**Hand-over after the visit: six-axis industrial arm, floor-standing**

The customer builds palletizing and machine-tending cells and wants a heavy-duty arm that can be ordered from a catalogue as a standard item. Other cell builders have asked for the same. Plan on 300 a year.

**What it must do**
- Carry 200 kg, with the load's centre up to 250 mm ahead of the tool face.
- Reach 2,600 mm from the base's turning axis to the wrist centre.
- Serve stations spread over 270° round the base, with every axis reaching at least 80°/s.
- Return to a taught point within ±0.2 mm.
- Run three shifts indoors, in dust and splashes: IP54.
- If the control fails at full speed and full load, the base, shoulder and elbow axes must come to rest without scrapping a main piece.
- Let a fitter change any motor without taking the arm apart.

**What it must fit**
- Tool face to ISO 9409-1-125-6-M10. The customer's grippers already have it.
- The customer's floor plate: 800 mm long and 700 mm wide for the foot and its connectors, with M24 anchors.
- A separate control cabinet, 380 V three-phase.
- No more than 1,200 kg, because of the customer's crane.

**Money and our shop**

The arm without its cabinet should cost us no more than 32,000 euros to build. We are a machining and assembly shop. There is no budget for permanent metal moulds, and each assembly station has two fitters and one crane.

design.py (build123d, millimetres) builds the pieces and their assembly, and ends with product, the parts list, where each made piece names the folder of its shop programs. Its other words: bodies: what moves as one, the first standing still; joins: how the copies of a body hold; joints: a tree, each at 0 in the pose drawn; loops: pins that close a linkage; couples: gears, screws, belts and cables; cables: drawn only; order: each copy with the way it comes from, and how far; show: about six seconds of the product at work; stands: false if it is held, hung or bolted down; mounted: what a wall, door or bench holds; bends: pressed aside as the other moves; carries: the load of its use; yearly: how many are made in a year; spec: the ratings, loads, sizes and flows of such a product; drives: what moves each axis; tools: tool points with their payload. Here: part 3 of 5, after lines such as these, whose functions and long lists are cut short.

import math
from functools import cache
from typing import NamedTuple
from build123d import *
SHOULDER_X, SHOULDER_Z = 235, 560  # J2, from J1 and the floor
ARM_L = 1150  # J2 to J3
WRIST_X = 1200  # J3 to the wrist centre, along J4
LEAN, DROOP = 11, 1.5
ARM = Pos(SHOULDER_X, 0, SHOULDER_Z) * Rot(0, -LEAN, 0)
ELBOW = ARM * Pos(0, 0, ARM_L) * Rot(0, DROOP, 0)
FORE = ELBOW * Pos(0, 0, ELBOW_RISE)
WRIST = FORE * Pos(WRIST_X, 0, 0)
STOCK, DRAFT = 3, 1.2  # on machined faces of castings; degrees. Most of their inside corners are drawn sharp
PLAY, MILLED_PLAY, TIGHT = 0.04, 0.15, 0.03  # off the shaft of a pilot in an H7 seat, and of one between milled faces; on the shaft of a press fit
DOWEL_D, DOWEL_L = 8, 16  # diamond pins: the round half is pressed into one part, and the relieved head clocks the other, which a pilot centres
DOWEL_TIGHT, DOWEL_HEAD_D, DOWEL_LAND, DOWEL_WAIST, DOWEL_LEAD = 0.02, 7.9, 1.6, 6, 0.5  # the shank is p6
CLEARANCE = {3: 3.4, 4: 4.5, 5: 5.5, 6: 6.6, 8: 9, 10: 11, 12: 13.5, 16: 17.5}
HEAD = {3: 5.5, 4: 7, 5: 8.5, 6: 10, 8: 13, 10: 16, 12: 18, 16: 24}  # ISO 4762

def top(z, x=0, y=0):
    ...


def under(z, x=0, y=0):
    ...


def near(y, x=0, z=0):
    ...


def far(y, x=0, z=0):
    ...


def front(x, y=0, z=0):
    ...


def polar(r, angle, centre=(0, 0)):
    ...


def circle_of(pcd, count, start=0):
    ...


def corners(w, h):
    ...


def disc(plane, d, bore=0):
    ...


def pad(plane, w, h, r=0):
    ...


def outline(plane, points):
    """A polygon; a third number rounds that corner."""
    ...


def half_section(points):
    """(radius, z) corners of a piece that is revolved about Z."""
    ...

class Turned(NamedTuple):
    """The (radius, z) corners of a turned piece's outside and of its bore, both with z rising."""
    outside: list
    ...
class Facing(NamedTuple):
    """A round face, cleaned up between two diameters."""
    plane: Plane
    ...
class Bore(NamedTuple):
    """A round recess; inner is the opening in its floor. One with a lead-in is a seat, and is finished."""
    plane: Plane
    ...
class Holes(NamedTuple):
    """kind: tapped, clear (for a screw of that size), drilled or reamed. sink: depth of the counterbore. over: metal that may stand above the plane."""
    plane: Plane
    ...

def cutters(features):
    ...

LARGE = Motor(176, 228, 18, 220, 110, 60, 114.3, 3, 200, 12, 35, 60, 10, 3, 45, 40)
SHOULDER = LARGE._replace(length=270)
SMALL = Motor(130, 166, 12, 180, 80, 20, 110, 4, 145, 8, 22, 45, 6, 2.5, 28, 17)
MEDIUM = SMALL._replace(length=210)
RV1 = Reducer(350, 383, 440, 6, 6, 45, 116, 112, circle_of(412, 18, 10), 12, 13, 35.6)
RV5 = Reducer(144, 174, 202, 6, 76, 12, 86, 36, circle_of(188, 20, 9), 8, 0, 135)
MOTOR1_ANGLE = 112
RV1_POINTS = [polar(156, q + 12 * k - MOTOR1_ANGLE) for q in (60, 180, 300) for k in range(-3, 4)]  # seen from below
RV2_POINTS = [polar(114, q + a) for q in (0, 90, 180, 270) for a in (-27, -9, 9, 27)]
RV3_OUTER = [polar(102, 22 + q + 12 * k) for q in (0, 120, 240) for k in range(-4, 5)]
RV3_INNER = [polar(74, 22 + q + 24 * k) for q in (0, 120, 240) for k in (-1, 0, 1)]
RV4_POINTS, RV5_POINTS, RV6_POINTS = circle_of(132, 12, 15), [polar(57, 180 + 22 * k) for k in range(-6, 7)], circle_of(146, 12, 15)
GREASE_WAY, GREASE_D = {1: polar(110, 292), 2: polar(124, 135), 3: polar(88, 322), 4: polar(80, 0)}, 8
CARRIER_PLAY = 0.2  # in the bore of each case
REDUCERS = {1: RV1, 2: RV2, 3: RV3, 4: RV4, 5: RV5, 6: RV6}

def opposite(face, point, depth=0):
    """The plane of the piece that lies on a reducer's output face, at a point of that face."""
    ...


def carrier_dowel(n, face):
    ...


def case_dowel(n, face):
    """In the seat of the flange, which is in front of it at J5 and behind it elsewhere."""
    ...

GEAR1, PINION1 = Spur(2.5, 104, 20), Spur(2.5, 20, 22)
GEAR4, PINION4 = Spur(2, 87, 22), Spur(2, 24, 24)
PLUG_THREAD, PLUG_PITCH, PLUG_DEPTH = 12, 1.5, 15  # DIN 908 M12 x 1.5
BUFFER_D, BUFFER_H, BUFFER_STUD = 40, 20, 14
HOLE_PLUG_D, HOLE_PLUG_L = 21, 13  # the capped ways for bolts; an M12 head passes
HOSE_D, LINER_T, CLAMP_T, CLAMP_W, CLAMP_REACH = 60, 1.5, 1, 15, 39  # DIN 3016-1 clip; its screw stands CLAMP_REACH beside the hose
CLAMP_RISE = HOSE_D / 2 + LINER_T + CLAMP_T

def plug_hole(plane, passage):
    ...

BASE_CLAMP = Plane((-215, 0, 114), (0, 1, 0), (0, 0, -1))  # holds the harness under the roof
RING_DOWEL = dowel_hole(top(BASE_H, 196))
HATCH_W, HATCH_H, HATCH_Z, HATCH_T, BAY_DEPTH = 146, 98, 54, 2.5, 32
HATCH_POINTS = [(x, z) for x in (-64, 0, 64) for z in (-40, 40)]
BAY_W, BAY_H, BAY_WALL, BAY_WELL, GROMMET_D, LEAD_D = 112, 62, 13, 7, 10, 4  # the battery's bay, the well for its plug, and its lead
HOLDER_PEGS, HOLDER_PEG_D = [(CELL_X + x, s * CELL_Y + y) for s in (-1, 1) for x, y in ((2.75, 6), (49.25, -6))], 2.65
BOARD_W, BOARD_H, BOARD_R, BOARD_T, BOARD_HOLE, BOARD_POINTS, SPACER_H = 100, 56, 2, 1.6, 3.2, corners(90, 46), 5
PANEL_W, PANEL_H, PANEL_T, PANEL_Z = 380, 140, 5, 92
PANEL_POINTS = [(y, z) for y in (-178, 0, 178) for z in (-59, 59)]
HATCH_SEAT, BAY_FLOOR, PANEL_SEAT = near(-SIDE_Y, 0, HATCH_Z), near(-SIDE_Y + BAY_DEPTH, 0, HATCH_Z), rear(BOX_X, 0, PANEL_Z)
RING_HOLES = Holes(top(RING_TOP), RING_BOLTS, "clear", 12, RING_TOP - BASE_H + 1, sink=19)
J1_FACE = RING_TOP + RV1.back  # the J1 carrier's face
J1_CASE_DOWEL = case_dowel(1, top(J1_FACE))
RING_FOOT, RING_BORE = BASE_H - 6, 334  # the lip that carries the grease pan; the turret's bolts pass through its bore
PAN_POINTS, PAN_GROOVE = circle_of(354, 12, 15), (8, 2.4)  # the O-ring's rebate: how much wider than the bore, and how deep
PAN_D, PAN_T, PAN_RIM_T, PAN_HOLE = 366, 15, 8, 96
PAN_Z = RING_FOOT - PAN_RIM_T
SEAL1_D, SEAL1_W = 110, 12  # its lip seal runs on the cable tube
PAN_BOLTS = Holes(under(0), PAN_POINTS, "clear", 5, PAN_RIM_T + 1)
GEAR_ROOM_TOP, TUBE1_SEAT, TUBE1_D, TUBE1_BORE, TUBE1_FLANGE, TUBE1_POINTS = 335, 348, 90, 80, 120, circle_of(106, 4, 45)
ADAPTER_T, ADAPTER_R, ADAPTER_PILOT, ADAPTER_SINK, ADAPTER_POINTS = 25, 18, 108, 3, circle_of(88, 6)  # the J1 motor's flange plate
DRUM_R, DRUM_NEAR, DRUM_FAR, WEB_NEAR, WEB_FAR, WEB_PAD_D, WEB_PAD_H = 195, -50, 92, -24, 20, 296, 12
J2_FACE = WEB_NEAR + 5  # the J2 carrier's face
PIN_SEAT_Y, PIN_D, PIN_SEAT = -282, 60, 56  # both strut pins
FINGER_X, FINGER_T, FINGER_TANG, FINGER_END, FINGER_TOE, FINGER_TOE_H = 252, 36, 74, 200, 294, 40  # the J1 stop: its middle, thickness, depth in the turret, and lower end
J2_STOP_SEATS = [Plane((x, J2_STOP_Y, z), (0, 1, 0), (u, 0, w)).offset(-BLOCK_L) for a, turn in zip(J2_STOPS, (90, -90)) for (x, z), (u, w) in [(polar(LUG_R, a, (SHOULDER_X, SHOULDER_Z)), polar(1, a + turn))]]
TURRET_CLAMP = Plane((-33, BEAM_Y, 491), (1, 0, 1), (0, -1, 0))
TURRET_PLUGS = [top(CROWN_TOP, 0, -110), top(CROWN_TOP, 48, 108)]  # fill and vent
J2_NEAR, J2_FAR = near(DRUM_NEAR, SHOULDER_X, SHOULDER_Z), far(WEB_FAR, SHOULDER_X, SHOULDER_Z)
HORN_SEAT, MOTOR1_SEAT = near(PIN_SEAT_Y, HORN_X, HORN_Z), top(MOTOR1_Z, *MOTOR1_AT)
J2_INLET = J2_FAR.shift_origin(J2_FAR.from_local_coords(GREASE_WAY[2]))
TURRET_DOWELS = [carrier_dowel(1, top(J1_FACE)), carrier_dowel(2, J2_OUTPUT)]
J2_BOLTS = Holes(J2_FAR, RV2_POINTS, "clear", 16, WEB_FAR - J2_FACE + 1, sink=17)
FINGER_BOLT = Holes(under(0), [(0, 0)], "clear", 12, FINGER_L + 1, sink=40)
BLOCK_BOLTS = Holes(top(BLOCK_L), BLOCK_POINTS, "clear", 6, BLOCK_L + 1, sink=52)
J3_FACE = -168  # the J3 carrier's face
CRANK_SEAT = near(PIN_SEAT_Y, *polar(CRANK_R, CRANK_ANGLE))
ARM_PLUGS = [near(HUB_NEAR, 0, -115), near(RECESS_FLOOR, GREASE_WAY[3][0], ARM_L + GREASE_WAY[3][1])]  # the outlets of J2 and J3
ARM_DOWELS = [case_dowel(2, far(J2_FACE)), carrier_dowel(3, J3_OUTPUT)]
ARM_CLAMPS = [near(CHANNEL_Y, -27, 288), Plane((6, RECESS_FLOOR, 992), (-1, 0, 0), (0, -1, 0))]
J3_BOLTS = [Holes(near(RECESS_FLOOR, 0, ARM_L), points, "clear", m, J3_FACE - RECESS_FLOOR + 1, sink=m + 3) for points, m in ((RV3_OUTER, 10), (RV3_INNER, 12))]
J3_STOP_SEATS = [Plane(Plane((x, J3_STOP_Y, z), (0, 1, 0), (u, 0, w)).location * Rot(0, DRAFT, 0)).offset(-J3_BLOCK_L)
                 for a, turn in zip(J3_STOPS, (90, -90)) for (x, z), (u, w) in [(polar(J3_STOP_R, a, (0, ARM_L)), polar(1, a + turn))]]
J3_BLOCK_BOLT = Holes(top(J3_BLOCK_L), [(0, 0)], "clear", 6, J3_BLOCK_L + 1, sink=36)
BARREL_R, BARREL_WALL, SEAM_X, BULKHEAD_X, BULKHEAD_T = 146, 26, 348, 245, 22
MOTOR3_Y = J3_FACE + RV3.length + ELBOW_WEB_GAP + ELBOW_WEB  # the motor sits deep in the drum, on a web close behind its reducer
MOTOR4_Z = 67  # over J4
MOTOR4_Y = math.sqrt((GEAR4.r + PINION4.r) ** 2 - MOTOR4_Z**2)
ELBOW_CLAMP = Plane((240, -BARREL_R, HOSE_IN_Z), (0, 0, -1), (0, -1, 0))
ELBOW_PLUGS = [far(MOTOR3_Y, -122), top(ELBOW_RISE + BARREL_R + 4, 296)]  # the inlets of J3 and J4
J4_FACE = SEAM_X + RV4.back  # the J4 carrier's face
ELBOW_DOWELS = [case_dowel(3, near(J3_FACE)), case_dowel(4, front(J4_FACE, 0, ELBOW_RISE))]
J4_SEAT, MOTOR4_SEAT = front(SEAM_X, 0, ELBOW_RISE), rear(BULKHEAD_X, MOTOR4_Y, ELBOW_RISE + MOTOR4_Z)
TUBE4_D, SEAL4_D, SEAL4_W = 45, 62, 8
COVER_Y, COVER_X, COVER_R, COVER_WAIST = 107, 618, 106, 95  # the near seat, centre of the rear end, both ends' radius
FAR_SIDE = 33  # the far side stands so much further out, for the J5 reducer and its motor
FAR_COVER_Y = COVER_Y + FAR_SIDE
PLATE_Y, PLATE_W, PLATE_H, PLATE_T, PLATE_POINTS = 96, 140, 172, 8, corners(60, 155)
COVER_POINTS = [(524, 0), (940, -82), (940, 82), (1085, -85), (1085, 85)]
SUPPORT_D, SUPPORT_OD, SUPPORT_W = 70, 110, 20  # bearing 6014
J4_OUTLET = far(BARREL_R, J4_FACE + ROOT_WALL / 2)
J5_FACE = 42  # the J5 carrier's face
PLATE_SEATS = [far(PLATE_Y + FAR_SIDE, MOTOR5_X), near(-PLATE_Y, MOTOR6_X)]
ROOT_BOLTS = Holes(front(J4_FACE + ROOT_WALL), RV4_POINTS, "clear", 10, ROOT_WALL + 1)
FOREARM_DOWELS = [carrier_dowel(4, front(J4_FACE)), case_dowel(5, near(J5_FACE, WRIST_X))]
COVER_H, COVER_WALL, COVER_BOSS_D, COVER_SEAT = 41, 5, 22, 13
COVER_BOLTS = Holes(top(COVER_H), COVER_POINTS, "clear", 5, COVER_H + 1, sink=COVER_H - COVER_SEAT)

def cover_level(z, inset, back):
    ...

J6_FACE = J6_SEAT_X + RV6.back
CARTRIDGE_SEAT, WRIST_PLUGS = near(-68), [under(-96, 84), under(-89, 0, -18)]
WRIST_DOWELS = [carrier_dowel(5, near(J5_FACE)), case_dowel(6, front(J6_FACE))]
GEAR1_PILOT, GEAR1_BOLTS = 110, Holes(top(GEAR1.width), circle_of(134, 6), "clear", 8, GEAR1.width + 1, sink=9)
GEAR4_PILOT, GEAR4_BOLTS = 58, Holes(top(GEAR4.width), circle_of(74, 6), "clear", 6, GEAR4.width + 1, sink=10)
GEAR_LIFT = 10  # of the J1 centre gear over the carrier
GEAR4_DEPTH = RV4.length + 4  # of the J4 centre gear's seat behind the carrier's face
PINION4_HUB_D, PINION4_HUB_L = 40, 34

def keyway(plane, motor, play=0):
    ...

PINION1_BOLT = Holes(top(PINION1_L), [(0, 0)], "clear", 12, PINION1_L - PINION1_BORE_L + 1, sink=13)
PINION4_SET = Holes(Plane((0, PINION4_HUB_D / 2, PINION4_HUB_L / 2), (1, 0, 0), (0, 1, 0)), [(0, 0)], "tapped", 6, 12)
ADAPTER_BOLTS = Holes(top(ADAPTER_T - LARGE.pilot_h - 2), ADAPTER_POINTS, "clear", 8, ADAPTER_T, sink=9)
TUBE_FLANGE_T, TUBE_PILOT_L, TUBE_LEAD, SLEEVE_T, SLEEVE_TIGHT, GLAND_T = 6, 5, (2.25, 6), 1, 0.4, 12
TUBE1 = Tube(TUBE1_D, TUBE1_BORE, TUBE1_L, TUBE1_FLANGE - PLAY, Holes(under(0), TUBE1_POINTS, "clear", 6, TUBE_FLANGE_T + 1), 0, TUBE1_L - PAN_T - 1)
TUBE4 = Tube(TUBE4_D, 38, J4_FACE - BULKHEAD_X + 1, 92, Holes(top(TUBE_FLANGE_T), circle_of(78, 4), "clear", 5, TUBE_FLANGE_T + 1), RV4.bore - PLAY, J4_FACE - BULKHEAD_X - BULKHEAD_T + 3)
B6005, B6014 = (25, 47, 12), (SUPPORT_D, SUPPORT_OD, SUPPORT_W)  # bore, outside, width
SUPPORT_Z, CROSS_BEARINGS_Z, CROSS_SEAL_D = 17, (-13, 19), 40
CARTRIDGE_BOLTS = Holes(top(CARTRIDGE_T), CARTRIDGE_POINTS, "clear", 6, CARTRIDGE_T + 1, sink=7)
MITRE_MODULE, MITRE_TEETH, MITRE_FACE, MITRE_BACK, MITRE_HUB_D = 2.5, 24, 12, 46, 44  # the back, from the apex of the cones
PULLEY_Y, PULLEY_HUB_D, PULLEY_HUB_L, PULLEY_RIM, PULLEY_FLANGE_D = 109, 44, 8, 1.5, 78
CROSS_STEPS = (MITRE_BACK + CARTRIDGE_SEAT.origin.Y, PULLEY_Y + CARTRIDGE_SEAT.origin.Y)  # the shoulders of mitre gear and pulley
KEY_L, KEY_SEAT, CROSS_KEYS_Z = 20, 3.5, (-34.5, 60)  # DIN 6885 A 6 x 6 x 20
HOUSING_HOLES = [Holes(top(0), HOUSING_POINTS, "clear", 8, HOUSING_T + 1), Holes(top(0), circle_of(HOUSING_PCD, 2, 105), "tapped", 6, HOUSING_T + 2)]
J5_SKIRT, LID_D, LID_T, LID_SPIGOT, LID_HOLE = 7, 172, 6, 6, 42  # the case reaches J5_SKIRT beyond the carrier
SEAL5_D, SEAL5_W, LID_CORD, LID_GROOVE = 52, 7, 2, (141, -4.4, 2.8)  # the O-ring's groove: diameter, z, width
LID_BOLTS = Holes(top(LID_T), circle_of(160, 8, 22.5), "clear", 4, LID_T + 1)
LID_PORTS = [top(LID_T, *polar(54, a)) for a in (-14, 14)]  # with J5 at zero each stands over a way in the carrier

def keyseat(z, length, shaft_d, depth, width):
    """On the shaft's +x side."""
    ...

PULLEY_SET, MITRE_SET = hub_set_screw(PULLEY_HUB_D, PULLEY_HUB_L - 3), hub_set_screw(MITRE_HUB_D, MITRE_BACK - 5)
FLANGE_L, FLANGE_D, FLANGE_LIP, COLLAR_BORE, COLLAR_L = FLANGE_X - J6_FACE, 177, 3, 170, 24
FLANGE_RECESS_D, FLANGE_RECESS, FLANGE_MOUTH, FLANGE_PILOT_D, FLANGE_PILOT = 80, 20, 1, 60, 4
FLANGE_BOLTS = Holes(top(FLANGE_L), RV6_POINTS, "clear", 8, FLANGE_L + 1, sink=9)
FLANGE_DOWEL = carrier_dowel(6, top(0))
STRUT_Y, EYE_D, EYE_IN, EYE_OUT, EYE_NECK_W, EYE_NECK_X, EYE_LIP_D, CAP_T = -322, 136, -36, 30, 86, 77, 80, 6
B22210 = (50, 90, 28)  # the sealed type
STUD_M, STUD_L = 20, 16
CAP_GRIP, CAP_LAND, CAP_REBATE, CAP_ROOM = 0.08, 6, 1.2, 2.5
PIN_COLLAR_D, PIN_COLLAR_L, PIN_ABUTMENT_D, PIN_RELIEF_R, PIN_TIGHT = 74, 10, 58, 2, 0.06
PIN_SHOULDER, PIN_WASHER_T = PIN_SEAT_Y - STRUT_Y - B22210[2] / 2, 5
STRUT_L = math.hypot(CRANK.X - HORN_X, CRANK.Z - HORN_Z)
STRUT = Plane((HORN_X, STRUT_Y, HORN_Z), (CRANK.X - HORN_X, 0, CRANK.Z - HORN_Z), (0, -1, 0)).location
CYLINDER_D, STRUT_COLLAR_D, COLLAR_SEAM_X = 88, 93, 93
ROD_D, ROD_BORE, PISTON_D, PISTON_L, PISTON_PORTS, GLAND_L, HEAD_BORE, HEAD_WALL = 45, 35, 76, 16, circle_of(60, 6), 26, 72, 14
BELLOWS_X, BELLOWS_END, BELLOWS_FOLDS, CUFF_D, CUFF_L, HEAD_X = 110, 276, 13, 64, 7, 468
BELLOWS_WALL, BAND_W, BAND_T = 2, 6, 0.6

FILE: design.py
BAND_D = CUFF_D + 2 * BELLOWS_WALL - 0.4  # drawn tight into the rear cuff; the front one springs against the cylinder
STROKE_OUT = 12
STROKE_IN = HEAD_X - BELLOWS_END - GLAND_L - STROKE_OUT - PISTON_L  # the piston would meet the head 23 degrees beyond the arm's range
EYE_CORE_D = EYE_LIP_D - 2 * STOCK
EYE_CUTS = [
    Facing(under(EYE_IN), EYE_D + 4, EYE_CORE_D),
    Bore(under(EYE_IN), EYE_LIP_D, -EYE_IN - B22210[2] / 2 + 1, EYE_CORE_D),
    Facing(top(EYE_OUT), EYE_D + 4, EYE_CORE_D),
    Bore(top(EYE_OUT), B22210[1], EYE_OUT + B22210[2] / 2, EYE_CORE_D, 1),
    Facing(front(EYE_NECK_X), EYE_NECK_W + 26),
    Holes(front(EYE_NECK_X), [(0, 0)], "tapped", STUD_M, STUD_L + 4),
]


@cache
def eye_skin():
    with BuildPart() as skin:
        for plane, reach in ((top(0), EYE_OUT), (under(0), -EYE_IN)):
            extrude(disc(plane, EYE_D + 1), reach + STOCK, taper=1)
        flare = [(EYE_D / 4, -EYE_D / 2 + 11), (EYE_NECK_X + STOCK - 0.5, -EYE_NECK_W / 2, 3)]
        neck_half = extrude(outline(top(0), flare + [(x, -y, *r) for x, y, *r in flare[::-1]]), EYE_OUT - 2, taper=DRAFT)
        mirror(neck_half, Plane.XY)
    return skin.part


def make_strut_eye():
    with BuildPart() as eye:
        add(eye_skin())
        add(cutters(EYE_CUTS), mode=Mode.SUBTRACT)
    return eye.part


def cap_blank():
    """Its flange stands on z = 0. The spigot keeps the bearing's outer ring; a short land grips, and the rebate takes the levers that lift it."""
    r, land, nose, room, end = EYE_D / 2, (B22210[1] + CAP_GRIP) / 2, B22210[1] / 2 - 0.5, EYE_LIP_D / 2, B22210[2] / 2 - EYE_OUT
    return Turned([(nose - 1, end), (nose, end + 1), (nose, -CAP_LAND - 2), (land, -CAP_LAND), (land, 0), (r - 6, 0), (r - 6, CAP_REBATE), (r, CAP_REBATE), (r, CAP_T - 1.5), (r - 1.5, CAP_T)],
                  [(room, end), (room, CAP_ROOM), (0, CAP_ROOM), (0, CAP_T)])


def make_strut_cap():
    with BuildPart() as cap:
        revolve(cap_blank().section(), Axis.Z)
    return cap.part


PIN_END = PIN_SHOULDER + B22210[2] - 0.1  # the washer nips the bearing's ring, and then bottoms on the pin


def pin_blank():
    r, seat, collar, hole = B22210[0] / 2, (PIN_D + PIN_TIGHT) / 2, PIN_COLLAR_D / 2, CLEARANCE[12] / 2
    return Turned([(seat - 1, -PIN_SEAT), (seat, 1 - PIN_SEAT), (seat, 0), (collar, 0), (collar, PIN_COLLAR_L), (PIN_ABUTMENT_D / 2, PIN_SHOULDER), (r, PIN_SHOULDER), (r, PIN_END - 1), (r - 1, PIN_END)], [(hole, -PIN_SEAT), (hole, PIN_END)])


def make_strut_pin():
    with BuildPart() as pin:
        revolve(pin_blank().section(), Axis.Z)
        with Locations((0, 0, -PIN_RELIEF_R)):
            Torus((PIN_D + PIN_TIGHT) / 2, PIN_RELIEF_R, mode=Mode.SUBTRACT)
    return pin.part


def make_pin_washer():
    with BuildPart() as washer:
        extrude(disc(top(0), PIN_ABUTMENT_D, CLEARANCE[12]), PIN_WASHER_T)
    return washer.part


def make_gas_spring_rod():
    """Along z, from the rear pin."""
    piston, stud, collar, rod, head, bore = BELLOWS_END + GLAND_L + STROKE_OUT, STUD_M / 2, STRUT_COLLAR_D / 2, (ROD_D - 0.1) / 2, (PISTON_D - 0.1) / 2, ROD_BORE / 2
    with BuildPart() as piece:
        revolve(half_section([(0, EYE_NECK_X - STUD_L), (stud, EYE_NECK_X - STUD_L), (stud, EYE_NECK_X), (collar - 1, EYE_NECK_X), (collar, EYE_NECK_X + 1), (collar, BELLOWS_X), (CUFF_D / 2, BELLOWS_X), (CUFF_D / 2, BELLOWS_X + CUFF_L),
                              (rod, BELLOWS_X + CUFF_L), (rod, piston), (head, piston), (head, piston + PISTON_L), (bore, piston + PISTON_L), (bore, EYE_NECK_X + HEAD_WALL), (0, EYE_NECK_X + HEAD_WALL)]), Axis.Z)
        extrude(disc(top(COLLAR_SEAM_X), STRUT_COLLAR_D + 2, STRUT_COLLAR_D - 2), 1, mode=Mode.SUBTRACT)
        for x, y in PISTON_PORTS:
            extrude(disc(top(piston, x, y), 8), PISTON_L, mode=Mode.SUBTRACT)
    return piece.part


def make_gas_spring_cylinder():
    end, r, collar, gland = STRUT_L - EYE_NECK_X, CYLINDER_D / 2, STRUT_COLLAR_D / 2 - 1, BELLOWS_END + GLAND_L
    outside = [(CUFF_D / 2, BELLOWS_END - CUFF_L), (CUFF_D / 2, BELLOWS_END), (r, BELLOWS_END), (r, HEAD_X + 1), (r - 1, HEAD_X + 1), (r - 1, HEAD_X + 4), (collar, HEAD_X + 4), (collar, end - 2), (collar - 2, end),
               (STUD_M / 2, end), (STUD_M / 2, end + STUD_L), (0, end + STUD_L)]
    inside = [(ROD_D / 2, BELLOWS_END - CUFF_L), (ROD_D / 2, gland), (PISTON_D / 2, gland), (PISTON_D / 2, HEAD_X), (HEAD_BORE / 2, HEAD_X), (HEAD_BORE / 2, end - HEAD_WALL, 6), (0, end - HEAD_WALL)]
    with BuildPart() as cylinder:
        revolve(Turned(outside, inside).section(), Axis.Z)
    return cylinder.part


def make_bellows():
    length, root = BELLOWS_END - BELLOWS_X, CUFF_D / 2
    step, crest = (length - 2 * CUFF_L) / (2 * BELLOWS_FOLDS), CYLINDER_D / 2 - BELLOWS_WALL - 1
    inside = [(root, 0), *((crest if k % 2 else root, CUFF_L + k * step) for k in range(2 * BELLOWS_FOLDS + 1)), (root, length)]
    with BuildPart() as bellows:
        revolve(half_section(inside + [(r + BELLOWS_WALL, z) for r, z in inside[::-1]]), Axis.Z)
    return bellows.part


# ---------------------------------------------------------------- sheet pieces
FOAM_T, GASKET_T = 1.5, 1  # closed-cell foam, squeezed by a third: each screw draws the cover down on an ISO 7089 M5 washer in the gasket
LIMITER_D = 10
INLET_L, INLET_W, INLET_H, INLET_DEPTH, INLET_FLANGE, INLET_Y, INLET_POINTS, INLET_CUTOUT = 140, 44, 28, 18, 6, 80, corners(130, 32), (112, 35)  # size 24 B bulkhead housing
PANEL_TAPS = [Holes(top(PANEL_T), [(s * INLET_Y + u, v) for s in (-1, 1) for u, v in INLET_POINTS], "tapped", 4, PANEL_T + 2), Holes(top(PANEL_T), [(0, 0)], "tapped", 5, PANEL_T + 2)]
LUG_T, LUG_L, LUG_BARREL = 1, 20, 6.5  # the earth wire's ring terminal


def hatch_plan(hole):
    with BuildSketch() as s:
        RectangleRounded(HATCH_W, HATCH_H, 6)
        with Locations(*HATCH_POINTS):
            Circle(hole / 2, mode=Mode.SUBTRACT)
    return s.sketch


def make_battery_cover():
    with BuildPart() as cover:
        extrude(hatch_plan(CLEARANCE[4]), HATCH_T)
    return cover.part


def make_battery_gasket():
    with BuildPart() as gasket:
        extrude(hatch_plan(LIMITER_D), FOAM_T)
        extrude(pad(top(0), BAY_W, BAY_H, 6), FOAM_T, mode=Mode.SUBTRACT)
    return gasket.part


def make_cover_gasket():
    with BuildPart() as gasket:
        with BuildSketch():
            add(cover_level(0, COVER_WALL + 1, 0))
            with Locations(*COVER_POINTS):
                Circle(COVER_BOSS_D / 2, mode=Mode.SUBTRACT)
        opening = extrude(amount=FOAM_T, mode=Mode.PRIVATE)
        extrude(cover_level(0, 0, 0), FOAM_T)
        add(opening, mode=Mode.SUBTRACT)
        with Locations(*[(x, y, 0) for x, y in COVER_POINTS]):
            Cylinder(LIMITER_D / 2, 4 * FOAM_T, mode=Mode.SUBTRACT)
    return gasket.part


def make_connector_plate():
    with BuildPart() as plate:
        with BuildSketch():
            RectangleRounded(PANEL_W, PANEL_H, 8)
            with Locations(*PANEL_POINTS):
                Circle(CLEARANCE[6] / 2, mode=Mode.SUBTRACT)
            with Locations((-INLET_Y, 0), (INLET_Y, 0)):
                RectangleRounded(*INLET_CUTOUT, 3, mode=Mode.SUBTRACT)
        extrude(amount=PANEL_T)
        add(cutters(PANEL_TAPS), mode=Mode.SUBTRACT)
    return plate.part

def make_battery_board():
    with BuildPart() as board:
        with BuildSketch():
            RectangleRounded(BOARD_W, BOARD_H, BOARD_R)
            with Locations(*BOARD_POINTS):
                Circle(BOARD_HOLE / 2, mode=Mode.SUBTRACT)
            with Locations(*HOLDER_PEGS):
                Circle(HOLDER_PEG_D / 2, mode=Mode.SUBTRACT)
        extrude(amount=BOARD_T)
    return board.part


# ---------------------------------------------------------------- servo motors, in their parts
SIGNAL_M, SOCKET_NOSE, SOCKET_RIM, CAP_FINS, FIN_H = 17, 10, 9, 36, 14
PLUG_L, SOCKET_X, SOCKET_BOX = {17: 54, 40: 46}, {17: -12, 40: 10}, {17: (28, 28), 40: (46, 42)}  # by thread: the plug's length, its seat, and the length and depth of the box behind it


def motor_stations(m):
    """Front and back z of front bearing, stator, brake, rear bearing and encoder."""
    w = round(m.shaft_d * 0.55)
    return (-6, -6 - w), (-14 - w, 64 - m.length), (56 - m.length, 30 - m.length), (24 - m.length, 24 - w - m.length), (2 - m.length, 4 - m.length - m.cap_l)


def motor_rounds(m):
    """Diameters of front bearing, stator, brake, rear bearing and encoder."""
    return 2 * m.shaft_d + 10, m.frame - 20, m.frame - 40, 2 * m.shaft_d + 10, m.cap_d - 16


def motor_sockets(m):
    """Where the power and the encoder plug seat; both look along +x."""
    return [Plane((SOCKET_X[d], m.frame / 2 + (d + SOCKET_RIM) / 2 - 1, z - m.length), (0, 1, 0), (1, 0, 0)) for d, z in ((m.power_m, 33 + SOCKET_BOX[m.power_m][0] / 2 + 7), (SIGNAL_M, 24))]


def motor_housing(m):
    flats = m.pcd - HEAD[m.screw] - 3
    with BuildPart() as housing:
        with BuildSketch(under(0)):
            Rectangle(m.frame, m.frame)
            Circle(m.corner_d / 2, mode=Mode.INTERSECT)
            with Locations(*m.points):
                Circle(CLEARANCE[m.screw] / 2, mode=Mode.SUBTRACT)
        extrude(amount=m.flange_t)
        with BuildSketch(under(-m.flange_t)):
            Rectangle(m.frame, m.frame)
            Rectangle(flats, flats, rotation=45, mode=Mode.INTERSECT)
        extrude(amount=m.length - m.flange_t)
        extrude(disc(top(0), m.pilot_d - PLAY), m.pilot_h)
        extrude(disc(under(-m.length), m.cap_d), m.cap_l, taper=3)
        power, signal = motor_sockets(m)
        for plane, d in ((power, m.power_m), (signal, SIGNAL_M)):
            extrude(pad(plane, d + SOCKET_RIM, SOCKET_BOX[d][0], 3), -SOCKET_BOX[d][1])
        if m.cap_l > 2 * FIN_H:  # cooling fins round the encoder's cap
            with BuildSketch(under(-m.length)):
                with PolarLocations(m.cap_d / 2 + 12, CAP_FINS):
                    Rectangle(32, 3)
            extrude(amount=FIN_H)
        with BuildSketch(under(-m.flange_t - 14)):  # and a groove along each corner
            with PolarLocations(flats / 2, 4, 45):
                Rectangle(8, 14)
        extrude(amount=m.length - m.flange_t - 14, mode=Mode.SUBTRACT)
        for plane, d in ((power, m.power_m), (signal, SIGNAL_M)):
            extrude(disc(plane, d), SOCKET_NOSE)
        for (z0, z1), d in zip(motor_stations(m), motor_rounds(m)):
            extrude(disc(under(z0), d), z0 - z1, mode=Mode.SUBTRACT)
        extrude(disc(under(m.pilot_h), m.shaft_d + 7), m.pilot_h + m.length, mode=Mode.SUBTRACT)
    return housing.part


def motor_rotor(m):
    z0, z1 = motor_stations(m)[1]
    with BuildPart() as rotor:
        extrude(disc(top(0), m.shaft_d - PLAY / 2), m.shaft_l)
        chamfer(rotor.edges().sort_by(Axis.Z)[-1], 1)
        extrude(disc(under(m.pilot_h + 1), m.shaft_d + 5 - PLAY), m.pilot_h + m.length - 2)
        extrude(disc(under(4 - m.length), 10 - PLAY), m.cap_l - 4)
        extrude(disc(under(z0 - 6), m.frame / 2), z0 - z1 - 12)
        extrude(keyseat(m.shaft_l - 3 - m.key_l / 2, m.key_l, m.shaft_d, 3, m.key_w).plan(), 3 + m.key_out)
        add(shaft_tap(m).cutters(), mode=Mode.SUBTRACT)
    return rotor.part


def shaft_tap(m):
    return Holes(top(m.shaft_l), [(0, 0)], "tapped", m.screw, 2 * m.screw + 2)


def motor_ring(m, station):
    """0: a bearing, 1: the stator, 2: the brake, 4: the encoder; each hangs under z = 0."""
    z0, z1 = motor_stations(m)[station]
    with BuildPart() as ring:
        extrude(disc(under(0), motor_rounds(m)[station], {1: m.frame / 2 + 2, 4: 10}.get(station, m.shaft_d + 5)), z0 - z1)
    return ring.part


def motor_plug(thread):
    with BuildPart() as plug:
        revolve(half_section([(thread / 2, 0), (thread / 2 + 2, 0), (thread / 2 + 2, 14), (thread / 2, 16), (thread / 2, PLUG_L[thread] - 4), (thread / 2 - 3, PLUG_L[thread]), (0, PLUG_L[thread]), (0, SOCKET_NOSE + 1), (thread / 2, SOCKET_NOSE + 1)]), Axis.Z)
    return plug.part


# ---------------------------------------------------------------- cycloidal reducers, in their parts
CORD, CORD_GROOVE = 3, 2.5
THRUST_AT, THRUST_W, THRUST_H = 16, 6, 4  # the collar that locates the input in the carrier
CARRIER_TAPS = {
    1: [],
    2: [Holes(top(0), RV2_POINTS, "tapped", 16, 31)],
    3: [Holes(top(0), RV3_OUTER, "tapped", 10, 19), Holes(top(0), RV3_INNER, "tapped", 12, 21)],
    4: [Holes(top(0), RV4_POINTS, "tapped", 10, 21), Holes(top(0), TUBE4.bolts.points, "tapped", 5, 12)],
    5: [],
    6: [Holes(top(0), RV6_POINTS, "tapped", 8, 19)],
}
THROUGH_BOLTS = {1: Holes(under(-RV1.length), RV1_POINTS, "clear", 12, RV1.length + 1, sink=16), 5: Holes(under(-RV5.length), RV5_POINTS, "clear", 12, RV5.length + 1, sink=13)}
SLEEVE_TAPS = {1: Holes(top(GEAR_LIFT), GEAR1_BOLTS.points, "tapped", 8, 12), 4: Holes(under(-GEAR4_DEPTH), GEAR4_BOLTS.points, "tapped", 6, 12)}
WALLED = (2, 6)  # cases with an end wall that bears the input
OUTPUT_SEAL_H, OUTPUT_SEAL_W = 6, 6  # the lip seal in the nose of each case, which runs on the carrier
# Grease goes in on one side of each reducer's discs and out on the other. The cases of J1 and J6 have their own outlet, on the far side, and the J5 input cover both its ports.
CASE_PORTS = {n: Plane(Rot(0, 0, angle) * front(REDUCERS[n].flange_d / 2 - 1, 0, -depth).location) for n, angle, depth in ((1, 100, 40), (6, 337.5, 33))}
J5_RIM = under(-RV5.length - J5_SKIRT)
J5_RIM_TAPS = Holes(J5_RIM, LID_BOLTS.points, "tapped", 4, 9)
SHAFT_GAP, SHAFT_LEAD = 2, 1.5  # the inputs of J2 and J3 end short of the motor shaft's shoulder, and have a lead-in to bore and keyway
NOSE_D, NOSE_DEPTH = 60, J6_FACE - MITRE_BACK - 1  # the J6 reducer's input housing


def case_bolts(n):
    rv = REDUCERS[n]
    return Holes(under(-rv.back) if n == 5 else top(-rv.flange_at), rv.case_points, "clear", rv.case_screw, rv.flange_t + 1, sink=rv.case_sink)


def cord_depth(n):
    return REDUCERS[n].flange_at - 8 if n == 5 else REDUCERS[n].back + 6


def race(rv):
    """The main bearings: inner and outer diameter, width, and the depth of each."""
    w = round(0.15 * rv.length)
    return rv.out_d - 8, rv.body_d - 12, w, (rv.nose + 8, rv.length - w - 5)


def disc_room(rv):
    """The two cycloid discs: depth of the first, thickness, and the carrier's pillars through them."""
    pillars = {RV1.out_d: (RV1_POINTS, 24), RV5.out_d: (RV5_POINTS, 19)}.get(rv.out_d, (circle_of((rv.out_d + rv.bore) / 2, 3), round((rv.out_d - rv.bore) / 4)))
    return round(0.42 * rv.length), round(0.12 * rv.length), *pillars


def reducer_case(n):
    rv = REDUCERS[n]
    _, outer, w, depths = race(rv)
    start, t, _, _ = disc_room(rv)
    with BuildPart() as case:
        extrude(disc(under(-rv.nose), rv.body_d - PLAY), rv.length - rv.nose + J5_SKIRT * (n == 5))
        extrude(disc(under(-rv.flange_at), rv.flange_d), rv.flange_t)
        extrude(disc(under(0), rv.out_d + CARRIER_PLAY), rv.length + (-3 if n in WALLED else J5_SKIRT), mode=Mode.SUBTRACT)
        for depth, width in (*((d, w) for d in depths), (start, 2 * t + 3)):
            extrude(disc(under(-depth), outer), width, mode=Mode.SUBTRACT)
        extrude(disc(under(-rv.nose), rv.out_d + 2 * OUTPUT_SEAL_H), OUTPUT_SEAL_W + 1, mode=Mode.SUBTRACT)
        extrude(disc(under(2 - cord_depth(n)), rv.body_d + 1, rv.body_d - 2 * CORD_GROOVE), 4, mode=Mode.SUBTRACT)
        if n == 5:
            add(cutters([Bore(J5_RIM, rv.out_d + CARRIER_PLAY, J5_SKIRT, lead=1), J5_RIM_TAPS]), mode=Mode.SUBTRACT)
        if n == 6:
            extrude(disc(under(-rv.length), NOSE_D), NOSE_DEPTH - rv.length)
            extrude(disc(top(-rv.back), rv.flange_d + 3, rv.flange_d - 2), 4)
        if n in WALLED:
            extrude(disc(under(0), rv.bore), NOSE_DEPTH, mode=Mode.SUBTRACT)
            extrude(disc(under(0, rv.bore), 2 * GREASE_D), rv.length, mode=Mode.SUBTRACT)
        if n in CASE_PORTS:
            add(cutters(plug_hole(CASE_PORTS[n], (rv.flange_d - rv.out_d) / 2)), mode=Mode.SUBTRACT)
            extrude(disc(Plane(CASE_PORTS[n].offset((rv.out_d - rv.flange_d) / 2 + 4).origin, z_dir=(0, 0, -1)), GREASE_D + 2), 12, mode=Mode.SUBTRACT)
        add(case_bolts(n).cutters(), mode=Mode.SUBTRACT)
        extrude(disc(case_dowel(n, top(0)).plane, DOWEL_D + PLAY / 2), DOWEL_L / 2 + 1, mode=Mode.SUBTRACT)
    return case.part


def reducer_carrier(n):
    rv = REDUCERS[n]
    inner, _, w, depths = race(rv)
    start, t, pillars, pillar_d = disc_room(rv)
    with BuildPart() as carrier:
        extrude(disc(under(0), rv.out_d - PLAY), rv.length - 4 * (n in WALLED))
        for depth in depths:
            extrude(disc(under(-depth), rv.out_d + 1, inner), w, mode=Mode.SUBTRACT)
        extrude(disc(under(-start), rv.out_d + 1), 2 * t + 3, mode=Mode.SUBTRACT)
        for x, y in pillars:
            extrude(disc(under(-start, x, -y), pillar_d), 2 * t + 3)
        extrude(disc(under(-8 * (n in (3, 5, 6))), rv.bore), rv.length, mode=Mode.SUBTRACT)
        extrude(disc(under(PLAY - THRUST_AT), rv.bore + 2 * THRUST_H + 1), THRUST_W + 2 * PLAY, mode=Mode.SUBTRACT)
        if n in SLEEVE_TAPS:
            extrude(disc(under(0) if n == 1 else top(-rv.length), 154 if n == 1 else 94), 12, mode=Mode.SUBTRACT)
        if n == 6:
            extrude(disc(under(0), FLANGE_PILOT_D), FLANGE_PILOT + 1, mode=Mode.SUBTRACT)
        add(cutters(CARRIER_TAPS[n] or [THROUGH_BOLTS[n]]), mode=Mode.SUBTRACT)
        extrude(disc(carrier_dowel(n, top(0)).plane, DOWEL_D + PLAY / 2), DOWEL_L / 2 + 1, mode=Mode.SUBTRACT)
        if n in GREASE_WAY:
            extrude(disc(opposite(top(0), GREASE_WAY[n]), GREASE_D), start, mode=Mode.SUBTRACT)
        if n in (2, 3, 4):  # and on, beyond the discs
            extrude(disc(opposite(top(0), polar(rv.out_d / 2 - 20, 200), start + 2 * t), GREASE_D), rv.length, mode=Mode.SUBTRACT)
        if n == 5:
            for port in LID_PORTS:
                extrude(disc(under(-start - t, port.origin.X, -port.origin.Y), GREASE_D), rv.length, mode=Mode.SUBTRACT)
    return carrier.part


def reducer_bearing(n):
    inner, outer, w, _ = race(REDUCERS[n])
    with BuildPart() as bearing:
        extrude(disc(under(0), outer, inner + PLAY), w)
    return bearing.part


def reducer_disc(n):
    rv = REDUCERS[n]
    _, t, pillars, pillar_d = disc_room(rv)
    with BuildPart() as wheel:
        extrude(disc(under(0), race(rv)[1] - 1, rv.bore + 1), t)
        for x, y in pillars:
            extrude(disc(under(0, x, -y), pillar_d), t, mode=Mode.SUBTRACT)
    return wheel.part


def reducer_input(n):
    rv = REDUCERS[n]
    d = rv.bore - 2 * PLAY
    with BuildPart() as shaft:
        extrude(disc(under(-THRUST_AT), rv.bore + 2 * THRUST_H), THRUST_W)
        if n in SLEEVE_TAPS:  # a hollow sleeve with a flange for the centre gear
            seat, flange, pilot, tube, length = (SLEEVE_TAPS[1].plane, 150, GEAR1_PILOT, TUBE1_D, 114) if n == 1 else (SLEEVE_TAPS[4].plane, 90, GEAR4_PILOT, TUBE4_D, 100)
            extrude(disc(seat, flange), -12)
            extrude(disc(seat, d), -length)
            extrude(disc(seat, pilot - PLAY), 8)
            extrude(disc(seat.offset(8), tube + 4), -length - 8, mode=Mode.SUBTRACT)
            add(SLEEVE_TAPS[n].cutters(), mode=Mode.SUBTRACT)
        elif n in (2, 3):  # the motor's shaft plugs in
            mouth = (top(WEB_FAR - J2_FACE) if n == 2 else under(J3_FACE - MOTOR3_Y)).offset(-LARGE.pilot_h - 1 - SHAFT_GAP)
            extrude(disc(mouth, d), -mouth.origin.Z - rv.length if n == 2 else mouth.origin.Z + 10)
            add(Bore(mouth, LARGE.shaft_d, LARGE.shaft_l, lead=SHAFT_LEAD).cutters(), mode=Mode.SUBTRACT)
            extrude(keyway(mouth, LARGE, PLAY), -LARGE.shaft_l, mode=Mode.SUBTRACT)
            extrude(keyway(mouth.offset(-SHAFT_LEAD), LARGE, PLAY), SHAFT_LEAD, taper=-30, mode=Mode.SUBTRACT)
        else:  # a keyed stub for the pulley or the mitre gear
            shoulder, stub = (PULLEY_Y + FAR_SIDE - J5_FACE, 32) if n == 5 else (J6_FACE - MITRE_BACK, 25)
            extrude(disc(under(-10), d), shoulder - 10)
            if n == 5:  # the cover's seal slips over this
                chamfer(shaft.edges().sort_by(Axis.Z)[0], SHAFT_LEAD)
            extrude(disc(under(-shoulder), SMALL.shaft_d - PLAY / 2), stub)
            extrude(keyseat(2 + KEY_L / 2 - shoulder - stub, KEY_L, SMALL.shaft_d, 3, SMALL.key_w).plan(), 3 + SMALL.key_out)
    return shaft.part


def output_seal(n):
    rv = REDUCERS[n]
    return shaft_seal(rv.out_d - 1.2, rv.out_d + 2 * OUTPUT_SEAL_H, OUTPUT_SEAL_W)


def cord_ring(bore, cord):
    with BuildPart() as ring:
        Torus((bore + cord) / 2, cord / 2)
    return ring.part


def o_ring(n):
    return cord_ring(REDUCERS[n].body_d - 2 * CORD_GROOVE, CORD)


# ---------------------------------------------------------------- standard parts
@cache
def cap_screw(m, length):
    r, head = m / 2, HEAD[m] / 2
    with BuildPart() as screw:
        revolve(half_section([(0, -length), (r - 0.5, -length), (r, 0.5 - length), (r, 0), (head, 0), (head, 0.9 * m), (head - 0.1 * m, m), (0, m)]), Axis.Z)
        with BuildSketch(top(m)):
            RegularPolygon({3: 2.5, 4: 3, 5: 4, 6: 5, 8: 6, 10: 8, 12: 10, 16: 14}[m] / 2, 6, major_radius=False)
        extrude(amount=-0.55 * m, mode=Mode.SUBTRACT)
    return screw.part


def washer_screw(m, length):
    """A cap screw with a captive hardened washer."""
    with BuildPart() as screw:
        with Locations((0, 0, m / 5)):
            add(cap_screw(m, length))
        extrude(disc(top(0), 2 * m), m / 5)
    return screw.part


def set_screw(m, length):
    with BuildPart() as screw:
        revolve(half_section([(0, -length), (m / 2 - 0.6, -length), (m / 2, 0.6 - length), (m / 2, 0), (0, 0)]), Axis.Z)
        with BuildSketch():
            RegularPolygon(m / 4, 6, major_radius=False)
        extrude(amount=-0.65 * m, mode=Mode.SUBTRACT)
    return screw.part


def ring(d, bore, width):
    with BuildPart() as piece:
        extrude(disc(top(0), d, bore), width)
    return piece.part


def bearing_ring(size, outer):
    bore, od, width = size
    between = bore + round(0.32 * (od - bore))
    return ring(od, between + 0.1, width) if outer else ring(between, bore, width)


def circlip(d, bore, t, gap):
    with BuildPart() as clip:
        extrude(disc(top(0), d, bore), t)
        extrude(pad(top(0, d / 2), d / 2, gap), t, mode=Mode.SUBTRACT)
    return clip.part


def shaft_seal(d, od, w):
    r, h = d / 2, (od - d) / 2
    with BuildPart() as seal:
        revolve(half_section([(r + 1.5, 0), (r + h, 0), (r + h, w), (r + 0.75 * h, w), (r + 0.75 * h, 0.3 * w), (r + 2.4, 0.3 * w), (r + 2.4, 0.95 * w), (r + 1.5, 0.95 * w), (r, 0.72 * w), (r + 1.4, 0.3 * w)]), Axis.Z)
    return seal.part


def make_dowel():
    """Its shank stands on z = 0, and the two lands of its head look along y."""
    shank, head, middle, lead = (DOWEL_D + DOWEL_TIGHT) / 2, DOWEL_HEAD_D / 2, DOWEL_L / 2, DOWEL_LEAD
    tip = math.sqrt(head**2 - (DOWEL_LAND / 2) ** 2) * DOWEL_WAIST / (DOWEL_WAIST - DOWEL_LAND)
    with BuildPart() as dowel:
        revolve(half_section([(0, 0), (shank - lead, 0), (shank, lead), (shank, middle), (head, middle), (head, DOWEL_L - lead), (head - lead, DOWEL_L), (0, DOWEL_L)]), Axis.Z)
        with BuildSketch(top(middle)):
            Circle(DOWEL_D)
            Polygon((DOWEL_WAIST / 2, 0), (0, tip), (-DOWEL_WAIST / 2, 0), (0, -tip), align=None, mode=Mode.SUBTRACT)
        extrude(amount=middle, mode=Mode.SUBTRACT)
    return dowel.part


def make_hole_plug():
    r, length = HOLE_PLUG_D / 2, HOLE_PLUG_L
    with BuildPart() as plug:
        revolve(half_section([(r - 2, 2 - length), (r - 0.5, 2 - length), (r + 0.45, 4 - length), (r + 0.45, 0), (r + 1.5, 0), (r + 1.5, 1.5), (0, 2), (0, 0), (r - 2, 0)]), Axis.Z)
    return plug.part


def make_screw_plug():
    with BuildPart() as plug:
        extrude(disc(top(0), 17), 3)
        extrude(disc(under(0), PLUG_THREAD), 12)
        with BuildSketch(top(3)):
            RegularPolygon(3, 6, major_radius=False)
        extrude(amount=-7, mode=Mode.SUBTRACT)
    return plug.part


def make_buffer():
    with BuildPart() as buffer:
        extrude(disc(top(0), BUFFER_D), BUFFER_H)
        fillet(buffer.edges().sort_by(Axis.Z)[-1], 3)
        extrude(disc(under(0), 8), BUFFER_STUD)
    return buffer.part


def make_hose_clamp():
    """The hose runs along y; both ends of the band lie on z = 0, under one screw."""
    across = near(CLAMP_W / 2, 0, CLAMP_RISE)
    with BuildPart() as clamp:
        extrude(disc(across, 2 * CLAMP_RISE), CLAMP_W)
        extrude(pad(top(0, (CLAMP_REACH + 7) / 2), CLAMP_REACH + 7, CLAMP_W), 2 * CLAMP_T)
        extrude(disc(across, HOSE_D + 2 * LINER_T), CLAMP_W, mode=Mode.SUBTRACT)
        extrude(disc(top(0, CLAMP_REACH), CLEARANCE[6]), 2 * CLAMP_T, mode=Mode.SUBTRACT)
    return clamp.part


def make_clamp_liner():
    with BuildPart() as liner:
        extrude(disc(near(0, 0, CLAMP_RISE), 2 * CLAMP_RISE, HOSE_D), CLAMP_W / 2 + LINER_T, both=True)
        extrude(disc(near(0, 0, CLAMP_RISE), 2 * CLAMP_RISE + 2, HOSE_D + 2 * LINER_T), CLAMP_W / 2, both=True, mode=Mode.SUBTRACT)
    return liner.part


def make_grommet():
    bore, neck, wall = LEAD_D / 2, GROMMET_D / 2 + 0.5, BAY_WALL - BAY_WELL
    with BuildPart() as grommet:
        revolve(half_section([(bore, -wall), (neck, -wall), (neck, 0), (neck + 2.5, 0), (neck + 2.5, 1.5), (bore, 1.5)]), Axis.Z)
    return grommet.part


def make_earth_terminal():
    with BuildPart() as terminal:
        extrude(disc(top(0), 10, 5.3), LUG_T)
        extrude(pad(top(0, 0, 7), 5, 7), LUG_T)
        extrude(disc(far(8, 0, LUG_BARREL / 2 + 0.1), LUG_BARREL), LUG_L - 8)
    return terminal.part


def make_inlet():
    with BuildPart() as inlet:
        extrude(pad(top(0), INLET_L, INLET_W, 4), INLET_FLANGE)
        extrude(pad(top(0), INLET_L - 20, INLET_W - 2, 5), INLET_H)
        extrude(pad(under(0), INLET_CUTOUT[0] - 4, INLET_CUTOUT[1] - 2, 3), INLET_DEPTH)
        extrude(pad(top(INLET_H), INLET_L - 28, INLET_W - 9, 3), -14, mode=Mode.SUBTRACT)
        for u, v in INLET_POINTS:
            extrude(disc(top(0, u, v), CLEARANCE[4]), INLET_FLANGE, mode=Mode.SUBTRACT)
    return inlet.part


# ---------------------------------------------------------------- where everything stands: piece -> [(body, place), ...]
HERE, FLIP = Location(), Rot(180, 0, 0)
REDUCER_AT = {1: top(J1_FACE).location, 2: ARM * far(J2_FACE).location, 3: ARM * near(J3_FACE, 0, ARM_L).location * Rot(0, 0, -DROOP),
              4: FORE * front(J4_FACE).location, 5: WRIST * near(J5_FACE).location, 6: WRIST * front(J6_FACE).location}
CARRIER_AT = {**REDUCER_AT, 2: far(J2_FACE, SHOULDER_X, SHOULDER_Z).location, 3: ARM * near(J3_FACE, 0, ARM_L).location}
CASE_BODY = {1: "base", 2: "lower arm", 3: "elbow", 4: "elbow", 5: "forearm", 6: "wrist"}
CARRIER_BODY = {1: "turret", 2: "turret", 3: "lower arm", 4: "forearm", 5: "wrist", 6: "flange"}
INPUT_BODY = {1: "J1 gear", 2: "J2 rotor", 3: "J3 rotor", 4: "J4 gear", 5: "J5 input", 6: "J6 input"}
MOTOR_SEATS = {1: MOTOR1_SEAT.location * FLIP, 2: J2_FAR.location * FLIP, 3: ELBOW * far(MOTOR3_Y).location * FLIP, 4: ELBOW * MOTOR4_SEAT.location * FLIP, 5: FORE * PLATE_SEATS[0].location, 6: FORE * PLATE_SEATS[1].location}
MOTOR_AT = {n: MOTOR_SEATS[n] * Rot(0, 0, turn) for n, turn in {1: -90, 2: 180, 3: 90, 4: 0, 5: -90, 6: 90}.items()}  # sockets toward their cables
MOTOR_BODY = {1: "turret", 2: "turret", 3: "elbow", 4: "elbow", 5: "forearm", 6: "forearm"}
FRAMES = {"Large": (LARGE, (1,)), "Shoulder": (SHOULDER, (2, 3)), "Medium": (MEDIUM, (4, 5)), "Small": (SMALL, (6,))}
FRAME_OF = {n: next(size for size, (_, numbers) in FRAMES.items() if n in numbers) for n in MOTOR_AT}
MOTORS = {n: FRAMES[size][0] for n, size in FRAME_OF.items()}
MESH4 = math.degrees(math.atan2(MOTOR4_Z, MOTOR4_Y))
MITRE_PHASE = 180 / MITRE_TEETH
# Shafts stand turned so that a tooth faces a gap, and each key its keyway.
ROTOR_AT = {n: MOTOR_SEATS[n] * Rot(0, 0, turn) for n, turn in {1: 180 - MOTOR1_ANGLE + 180 / PINION1.teeth, 2: 0, 3: 0, 4: MESH4 + 180 / PINION4.teeth, 5: -90, 6: 90}.items()}
INPUT_AT = {**CARRIER_AT, 1: CARRIER_AT[1] * Rot(0, 0, MOTOR1_ANGLE), 3: REDUCER_AT[3], 4: CARRIER_AT[4] * Rot(0, 0, MESH4), 5: CARRIER_AT[5] * Rot(0, 0, 90), 6: CARRIER_AT[6] * Rot(0, 0, MITRE_PHASE)}
GEAR1_AT, GEAR4_AT = INPUT_AT[1] * SLEEVE_TAPS[1].plane.location, INPUT_AT[4] * SLEEVE_TAPS[4].plane.location
PINION1_AT, PINION4_AT = (ROTOR_AT[n] * Pos(0, 0, MOTORS[n].pilot_h + 1) for n in (1, 4))
TUBE1_AT, TUBE4_AT = top(TUBE1_SEAT - TUBE_FLANGE_T).location, CARRIER_AT[4]
ADAPTER_AT = MOTOR1_SEAT.offset(-ADAPTER_T).location
CARTRIDGE_AT, FLANGE_AT = WRIST * CARTRIDGE_SEAT.location, CARRIER_AT[6]
CROSS_AT = CARTRIDGE_AT * Rot(0, 0, 90)
PULLEYS = [("J5 rotor", ROTOR_AT[5] * Pos(0, 0, PULLEY_Y - PLATE_Y)), ("J5 input", INPUT_AT[5] * under(J5_FACE - PULLEY_Y - FAR_SIDE).location),
           ("J6 rotor", ROTOR_AT[6] * Pos(0, 0, PULLEY_Y - PLATE_Y)), ("J6 shaft", CROSS_AT * Pos(0, 0, CROSS_STEPS[1]))]
MITRES = [("J6 shaft", CROSS_AT * Pos(0, 0, CARTRIDGE_SEAT.origin.Y)), ("J6 input", INPUT_AT[6] * Pos(0, 0, -J6_FACE))]
PLATES_AT = [FORE * seat.location for seat in PLATE_SEATS]
COVERS_AT = [FORE * near(-COVER_Y).location, FORE * far(FAR_COVER_Y).location]
PINS = [("turret", HORN_SEAT.location), ("lower arm", ARM * CRANK_SEAT.location)]
EYES = [("strut rod", STRUT), ("strut cylinder", STRUT * Pos(STRUT_L, 0, 0) * Rot(0, 0, 180))]
ALONG_STRUT = STRUT * front(0).location
CLAMPS = [("turret", TURRET_CLAMP.location), *(("lower arm", ARM * p.location) for p in ARM_CLAMPS), ("elbow", ELBOW * ELBOW_CLAMP.location), ("base", BASE_CLAMP.location)]
FINGER_AT, HOUSING_AT = Pos(FINGER_X, 0, FINGER_END), FORE * near(-COVER_Y, WRIST_X).location

PAN_AT, LID_AT, BLOCKS = Pos(0, 0, PAN_Z), REDUCER_AT[5] * J5_RIM.location, [("turret", seat.location) for seat in J2_STOP_SEATS]
J3_BLOCKS = [("lower arm", ARM * seat.location) for seat in J3_STOP_SEATS]


def dowel_place(mouth, n):
    """In its hole, turned so that it has room toward and from the pilot on axis n, and its lands bear round that axis."""
    pilot = (mouth.inverse() * REDUCER_AT[n]).position
    return mouth * Pos(0, 0, -DOWEL_L / 2) * Rot(0, 0, math.degrees(math.atan2(pilot.Y, pilot.X)))


DOWELS = [(host, body, dowel_place(frame * hole.plane.location, n)) for host, body, frame, holes, axes in (
    ("Base", "base", HERE, [RING_DOWEL], [1]), ("J1 ring", "base", HERE, [J1_CASE_DOWEL], [1]), ("Turret", "turret", HERE, TURRET_DOWELS, [1, 2]), ("Lower arm", "lower arm", ARM, ARM_DOWELS, [2, 3]),
    ("Elbow housing", "elbow", ELBOW, ELBOW_DOWELS, [3, 4]), ("Forearm", "forearm", FORE, FOREARM_DOWELS, [4, 5]), ("Wrist body", "wrist", WRIST, WRIST_DOWELS, [5, 6]),
    ("Tool flange", "flange", FLANGE_AT, [FLANGE_DOWEL], [6])) for hole, n in zip(holes, axes)]
PORTS = [("turret", HERE, [*TURRET_PLUGS, J2_INLET]), ("lower arm", ARM, ARM_PLUGS), ("elbow", ELBOW, ELBOW_PLUGS), ("forearm", FORE, [J4_OUTLET]), ("wrist", WRIST, WRIST_PLUGS),
         *((CASE_BODY[n], REDUCER_AT[n], [port]) for n, port in CASE_PORTS.items()), ("forearm", LID_AT, LID_PORTS)]
INLETS_AT = [PANEL_SEAT.location * Pos(s * INLET_Y, 0, PANEL_T) for s in (-1, 1)]
EARTH_AT = PANEL_SEAT.location * FLIP
BOARD_AT = BAY_FLOOR.location * Pos(0, 0, SPACER_H)


def on(body, frame, places=(HERE,)):
    return [(body, frame * p) for p in places]


def each(copies, places):
    return [(body, frame * p) for body, frame in copies for p in places]


def spots(points, z):
    return [Pos(u, v, z) for u, v in points]


def in_motors(numbers, places):
    return [(MOTOR_BODY[n], MOTOR_AT[n] * p) for n in numbers for p in places(MOTORS[n])]


def motor_bolts(m):
    return [Pos(u, v, -m.flange_t) * FLIP for u, v in m.points]


WASHERED = ("Forearm bolt", "Motor plate screw")  # their heads would sink into aluminium, or into a slot
SCREWS = {  # ISO 4762, class 12.9, set with thread locker, which also seals those in through holes: thread, length, copies
    "Ring bolt": (12, 100, on("base", HERE, RING_HOLES.seats())),
    "J1 case bolt": (12, 55, on("base", REDUCER_AT[1], case_bolts(1).seats())),
    "J1 gear screw": (8, 20, on("J1 gear", GEAR1_AT, GEAR1_BOLTS.seats())),
    "Turret bolt": (12, 120, on("turret", CARRIER_AT[1], THROUGH_BOLTS[1].seats())),
    "Motor flange screw": (8, 20, on("turret", ADAPTER_AT, ADAPTER_BOLTS.seats())),
    "J1 tube screw": (6, 16, on("turret", TUBE1_AT, TUBE1.bolts.seats())),
    "J1 pinion screw": (12, 55, on("J1 rotor", PINION1_AT, PINION1_BOLT.seats())),
    "Large motor bolt": (12, 35, in_motors((1, 2, 3), motor_bolts)),
    "J2 case bolt": (10, 45, on("lower arm", REDUCER_AT[2], case_bolts(2).seats())),
    "J2 carrier bolt": (16, 50, on("turret", HERE, J2_BOLTS.seats())),
    "J3 case bolt": (10, 35, on("elbow", REDUCER_AT[3], case_bolts(3).seats())),
    "J3 outer bolt": (10, 40, on("lower arm", ARM, J3_BOLTS[0].seats())),
    "J3 inner bolt": (12, 40, on("lower arm", ARM, J3_BOLTS[1].seats())),
    "J4 case bolt": (10, 45, on("elbow", REDUCER_AT[4], case_bolts(4).seats())),
    "J4 gear screw": (6, 20, on("J4 gear", GEAR4_AT, GEAR4_BOLTS.seats())),
    "J4 tube screw": (5, 16, on("forearm", TUBE4_AT, TUBE4.bolts.seats())),
    "J4 motor bolt": (8, 25, in_motors((4,), motor_bolts)),
    "Forearm bolt": (10, 40, on("forearm", FORE, ROOT_BOLTS.seats())),
    "Wrist motor bolt": (8, 20, in_motors((5, 6), motor_bolts)),
    "Motor plate screw": (8, 25, each([("forearm", p) for p in PLATES_AT], spots(PLATE_POINTS, PLATE_T))),
    "J5 case bolt": (8, 35, on("forearm", REDUCER_AT[5], case_bolts(5).seats())),
    "J5 carrier bolt": (12, 90, on("wrist", CARRIER_AT[5], THROUGH_BOLTS[5].seats())),
    "Cartridge screw": (6, 16, on("wrist", CARTRIDGE_AT, CARTRIDGE_BOLTS.seats())),
    "Support housing screw": (8, 20, on("forearm", HOUSING_AT, HOUSING_HOLES[0].seats())),
    "Stop finger screw": (12, 150, on("turret", FINGER_AT, FINGER_BOLT.seats())),
    "Stop block screw": (6, 30, each(BLOCKS, BLOCK_BOLTS.seats()) + each(J3_BLOCKS, J3_BLOCK_BOLT.seats())),
    "Grease pan screw": (5, 20, on("base", PAN_AT, PAN_BOLTS.seats())),
    "Input cover screw": (4, 12, on("forearm", LID_AT, LID_BOLTS.seats())),
    "J6 case bolt": (10, 70, on("wrist", REDUCER_AT[6], case_bolts(6).seats())),
    "Flange bolt": (8, 35, on("flange", FLANGE_AT, FLANGE_BOLTS.seats())),
    "Side cover screw": (5, 25, each([("forearm", p * Pos(0, 0, GASKET_T)) for p in COVERS_AT], COVER_BOLTS.seats())),
    "Strut pin bolt": (12, 130, each(PINS, [Pos(0, 0, PIN_SHOULDER + B22210[2] + PIN_WASHER_T)])),
    "Hose clamp screw": (6, 12, each(CLAMPS, [Pos(CLAMP_REACH, 0, 2 * CLAMP_T)])),
    "Battery cover screw": (4, 10, on("base", HATCH_SEAT.location, spots(HATCH_POINTS, GASKET_T + HATCH_T))),
    "Connector plate screw": (6, 12, on("base", PANEL_SEAT.location, spots(PANEL_POINTS, PANEL_T))),
    "Connector screw": (4, 10, each([("base", p) for p in INLETS_AT], spots(INLET_POINTS, INLET_FLANGE))),
    "Earth screw": (5, 6, on("base", EARTH_AT * Pos(0, 0, LUG_T))),
    "Board screw": (3, 12, on("base", BOARD_AT, spots(BOARD_POINTS, BOARD_T))),
}
PLACES = {
    "Base": on("base", HERE), "J1 ring": on("base", HERE), "Turret": on("turret", HERE), "Lower arm": on("lower arm", ARM),
    "Elbow housing": on("elbow", ELBOW), "Forearm": on("forearm", FORE), "Wrist body": on("wrist", WRIST),
    "Side cover": each([("forearm", p) for p in COVERS_AT], [Pos(0, 0, GASKET_T)]), "Cover gasket": [("forearm", p) for p in COVERS_AT],
    "Gasket washer": each([("forearm", p) for p in COVERS_AT], spots(COVER_POINTS, 0)) + on("base", HATCH_SEAT.location, spots(HATCH_POINTS, 0)),
    "Tool flange": on("flange", FLANGE_AT), "Flange collar": on("flange", FLANGE_AT * Pos(0, 0, FLANGE_L - FLANGE_LIP - COLLAR_L)),
    "J1 centre gear": on("J1 gear", GEAR1_AT), "J1 pinion": on("J1 rotor", PINION1_AT), "J1 cable tube": on("turret", TUBE1_AT), "J1 motor flange": on("turret", ADAPTER_AT),
    "J4 centre gear": on("J4 gear", GEAR4_AT), "J4 pinion": on("J4 rotor", PINION4_AT), "J4 cable tube": on("forearm", TUBE4_AT),
    "J4 pinion set screw": on("J4 rotor", PINION4_AT * PINION4_SET.plane.location * Pos(0, 0, 8 - (PINION4_HUB_D - SMALL.shaft_d) / 2)),
    "J1 grease pan": on("base", PAN_AT), "J1 shaft seal": on("base", PAN_AT * Pos(0, 0, PAN_T - SEAL1_W)), "Grease pan O-ring": on("base", Pos(0, 0, RING_FOOT + PAN_GROOVE[1] / 2)),
    "J5 input cover": on("forearm", LID_AT), "J5 shaft seal": on("forearm", LID_AT * Pos(0, 0, SEAL5_W + 1 - LID_SPIGOT) * FLIP), "Input cover O-ring": on("forearm", LID_AT * Pos(0, 0, LID_GROOVE[1] + LID_GROOVE[2] / 2)),
    "J4 shaft seal": on("elbow", FORE * front(BULKHEAD_X + BULKHEAD_T - SEAL4_W - 1).location),
    "Cartridge": on("wrist", CARTRIDGE_AT), "Cross shaft": on("J6 shaft", CROSS_AT), "Cross shaft key": on("J6 shaft", CROSS_AT, [Pos(0, 0, z) for z in CROSS_KEYS_Z]),
    "Cross bearing inner": on("J6 shaft", CROSS_AT, [Pos(0, 0, z) for z in CROSS_BEARINGS_Z]), "Cross bearing outer": on("wrist", CARTRIDGE_AT, [Pos(0, 0, z) for z in CROSS_BEARINGS_Z]),
    "Cross shaft seal": on("wrist", CARTRIDGE_AT * Pos(0, 0, CROSS_BEARINGS_Z[0] - 0.5) * FLIP), "Bore circlip": on("wrist", CARTRIDGE_AT * Pos(0, 0, CROSS_BEARINGS_Z[1] + B6005[2])),
    "Support bearing inner": on("wrist", CARTRIDGE_AT * Pos(0, 0, SUPPORT_Z)), "Support bearing outer": on("forearm", CARTRIDGE_AT * Pos(0, 0, SUPPORT_Z)),
    "Support circlip": on("wrist", CARTRIDGE_AT * Pos(0, 0, SUPPORT_Z + SUPPORT_W)),
    "Mitre gear": MITRES, "Pulley": PULLEYS,
    "Hub set screw": [(b, p * h.plane.location * Pos(0, 0, 10 - (d - SMALL.shaft_d) / 2)) for hubs, h, d in ((PULLEYS, PULLEY_SET, PULLEY_HUB_D), (MITRES, MITRE_SET, MITRE_HUB_D)) for b, p in hubs],
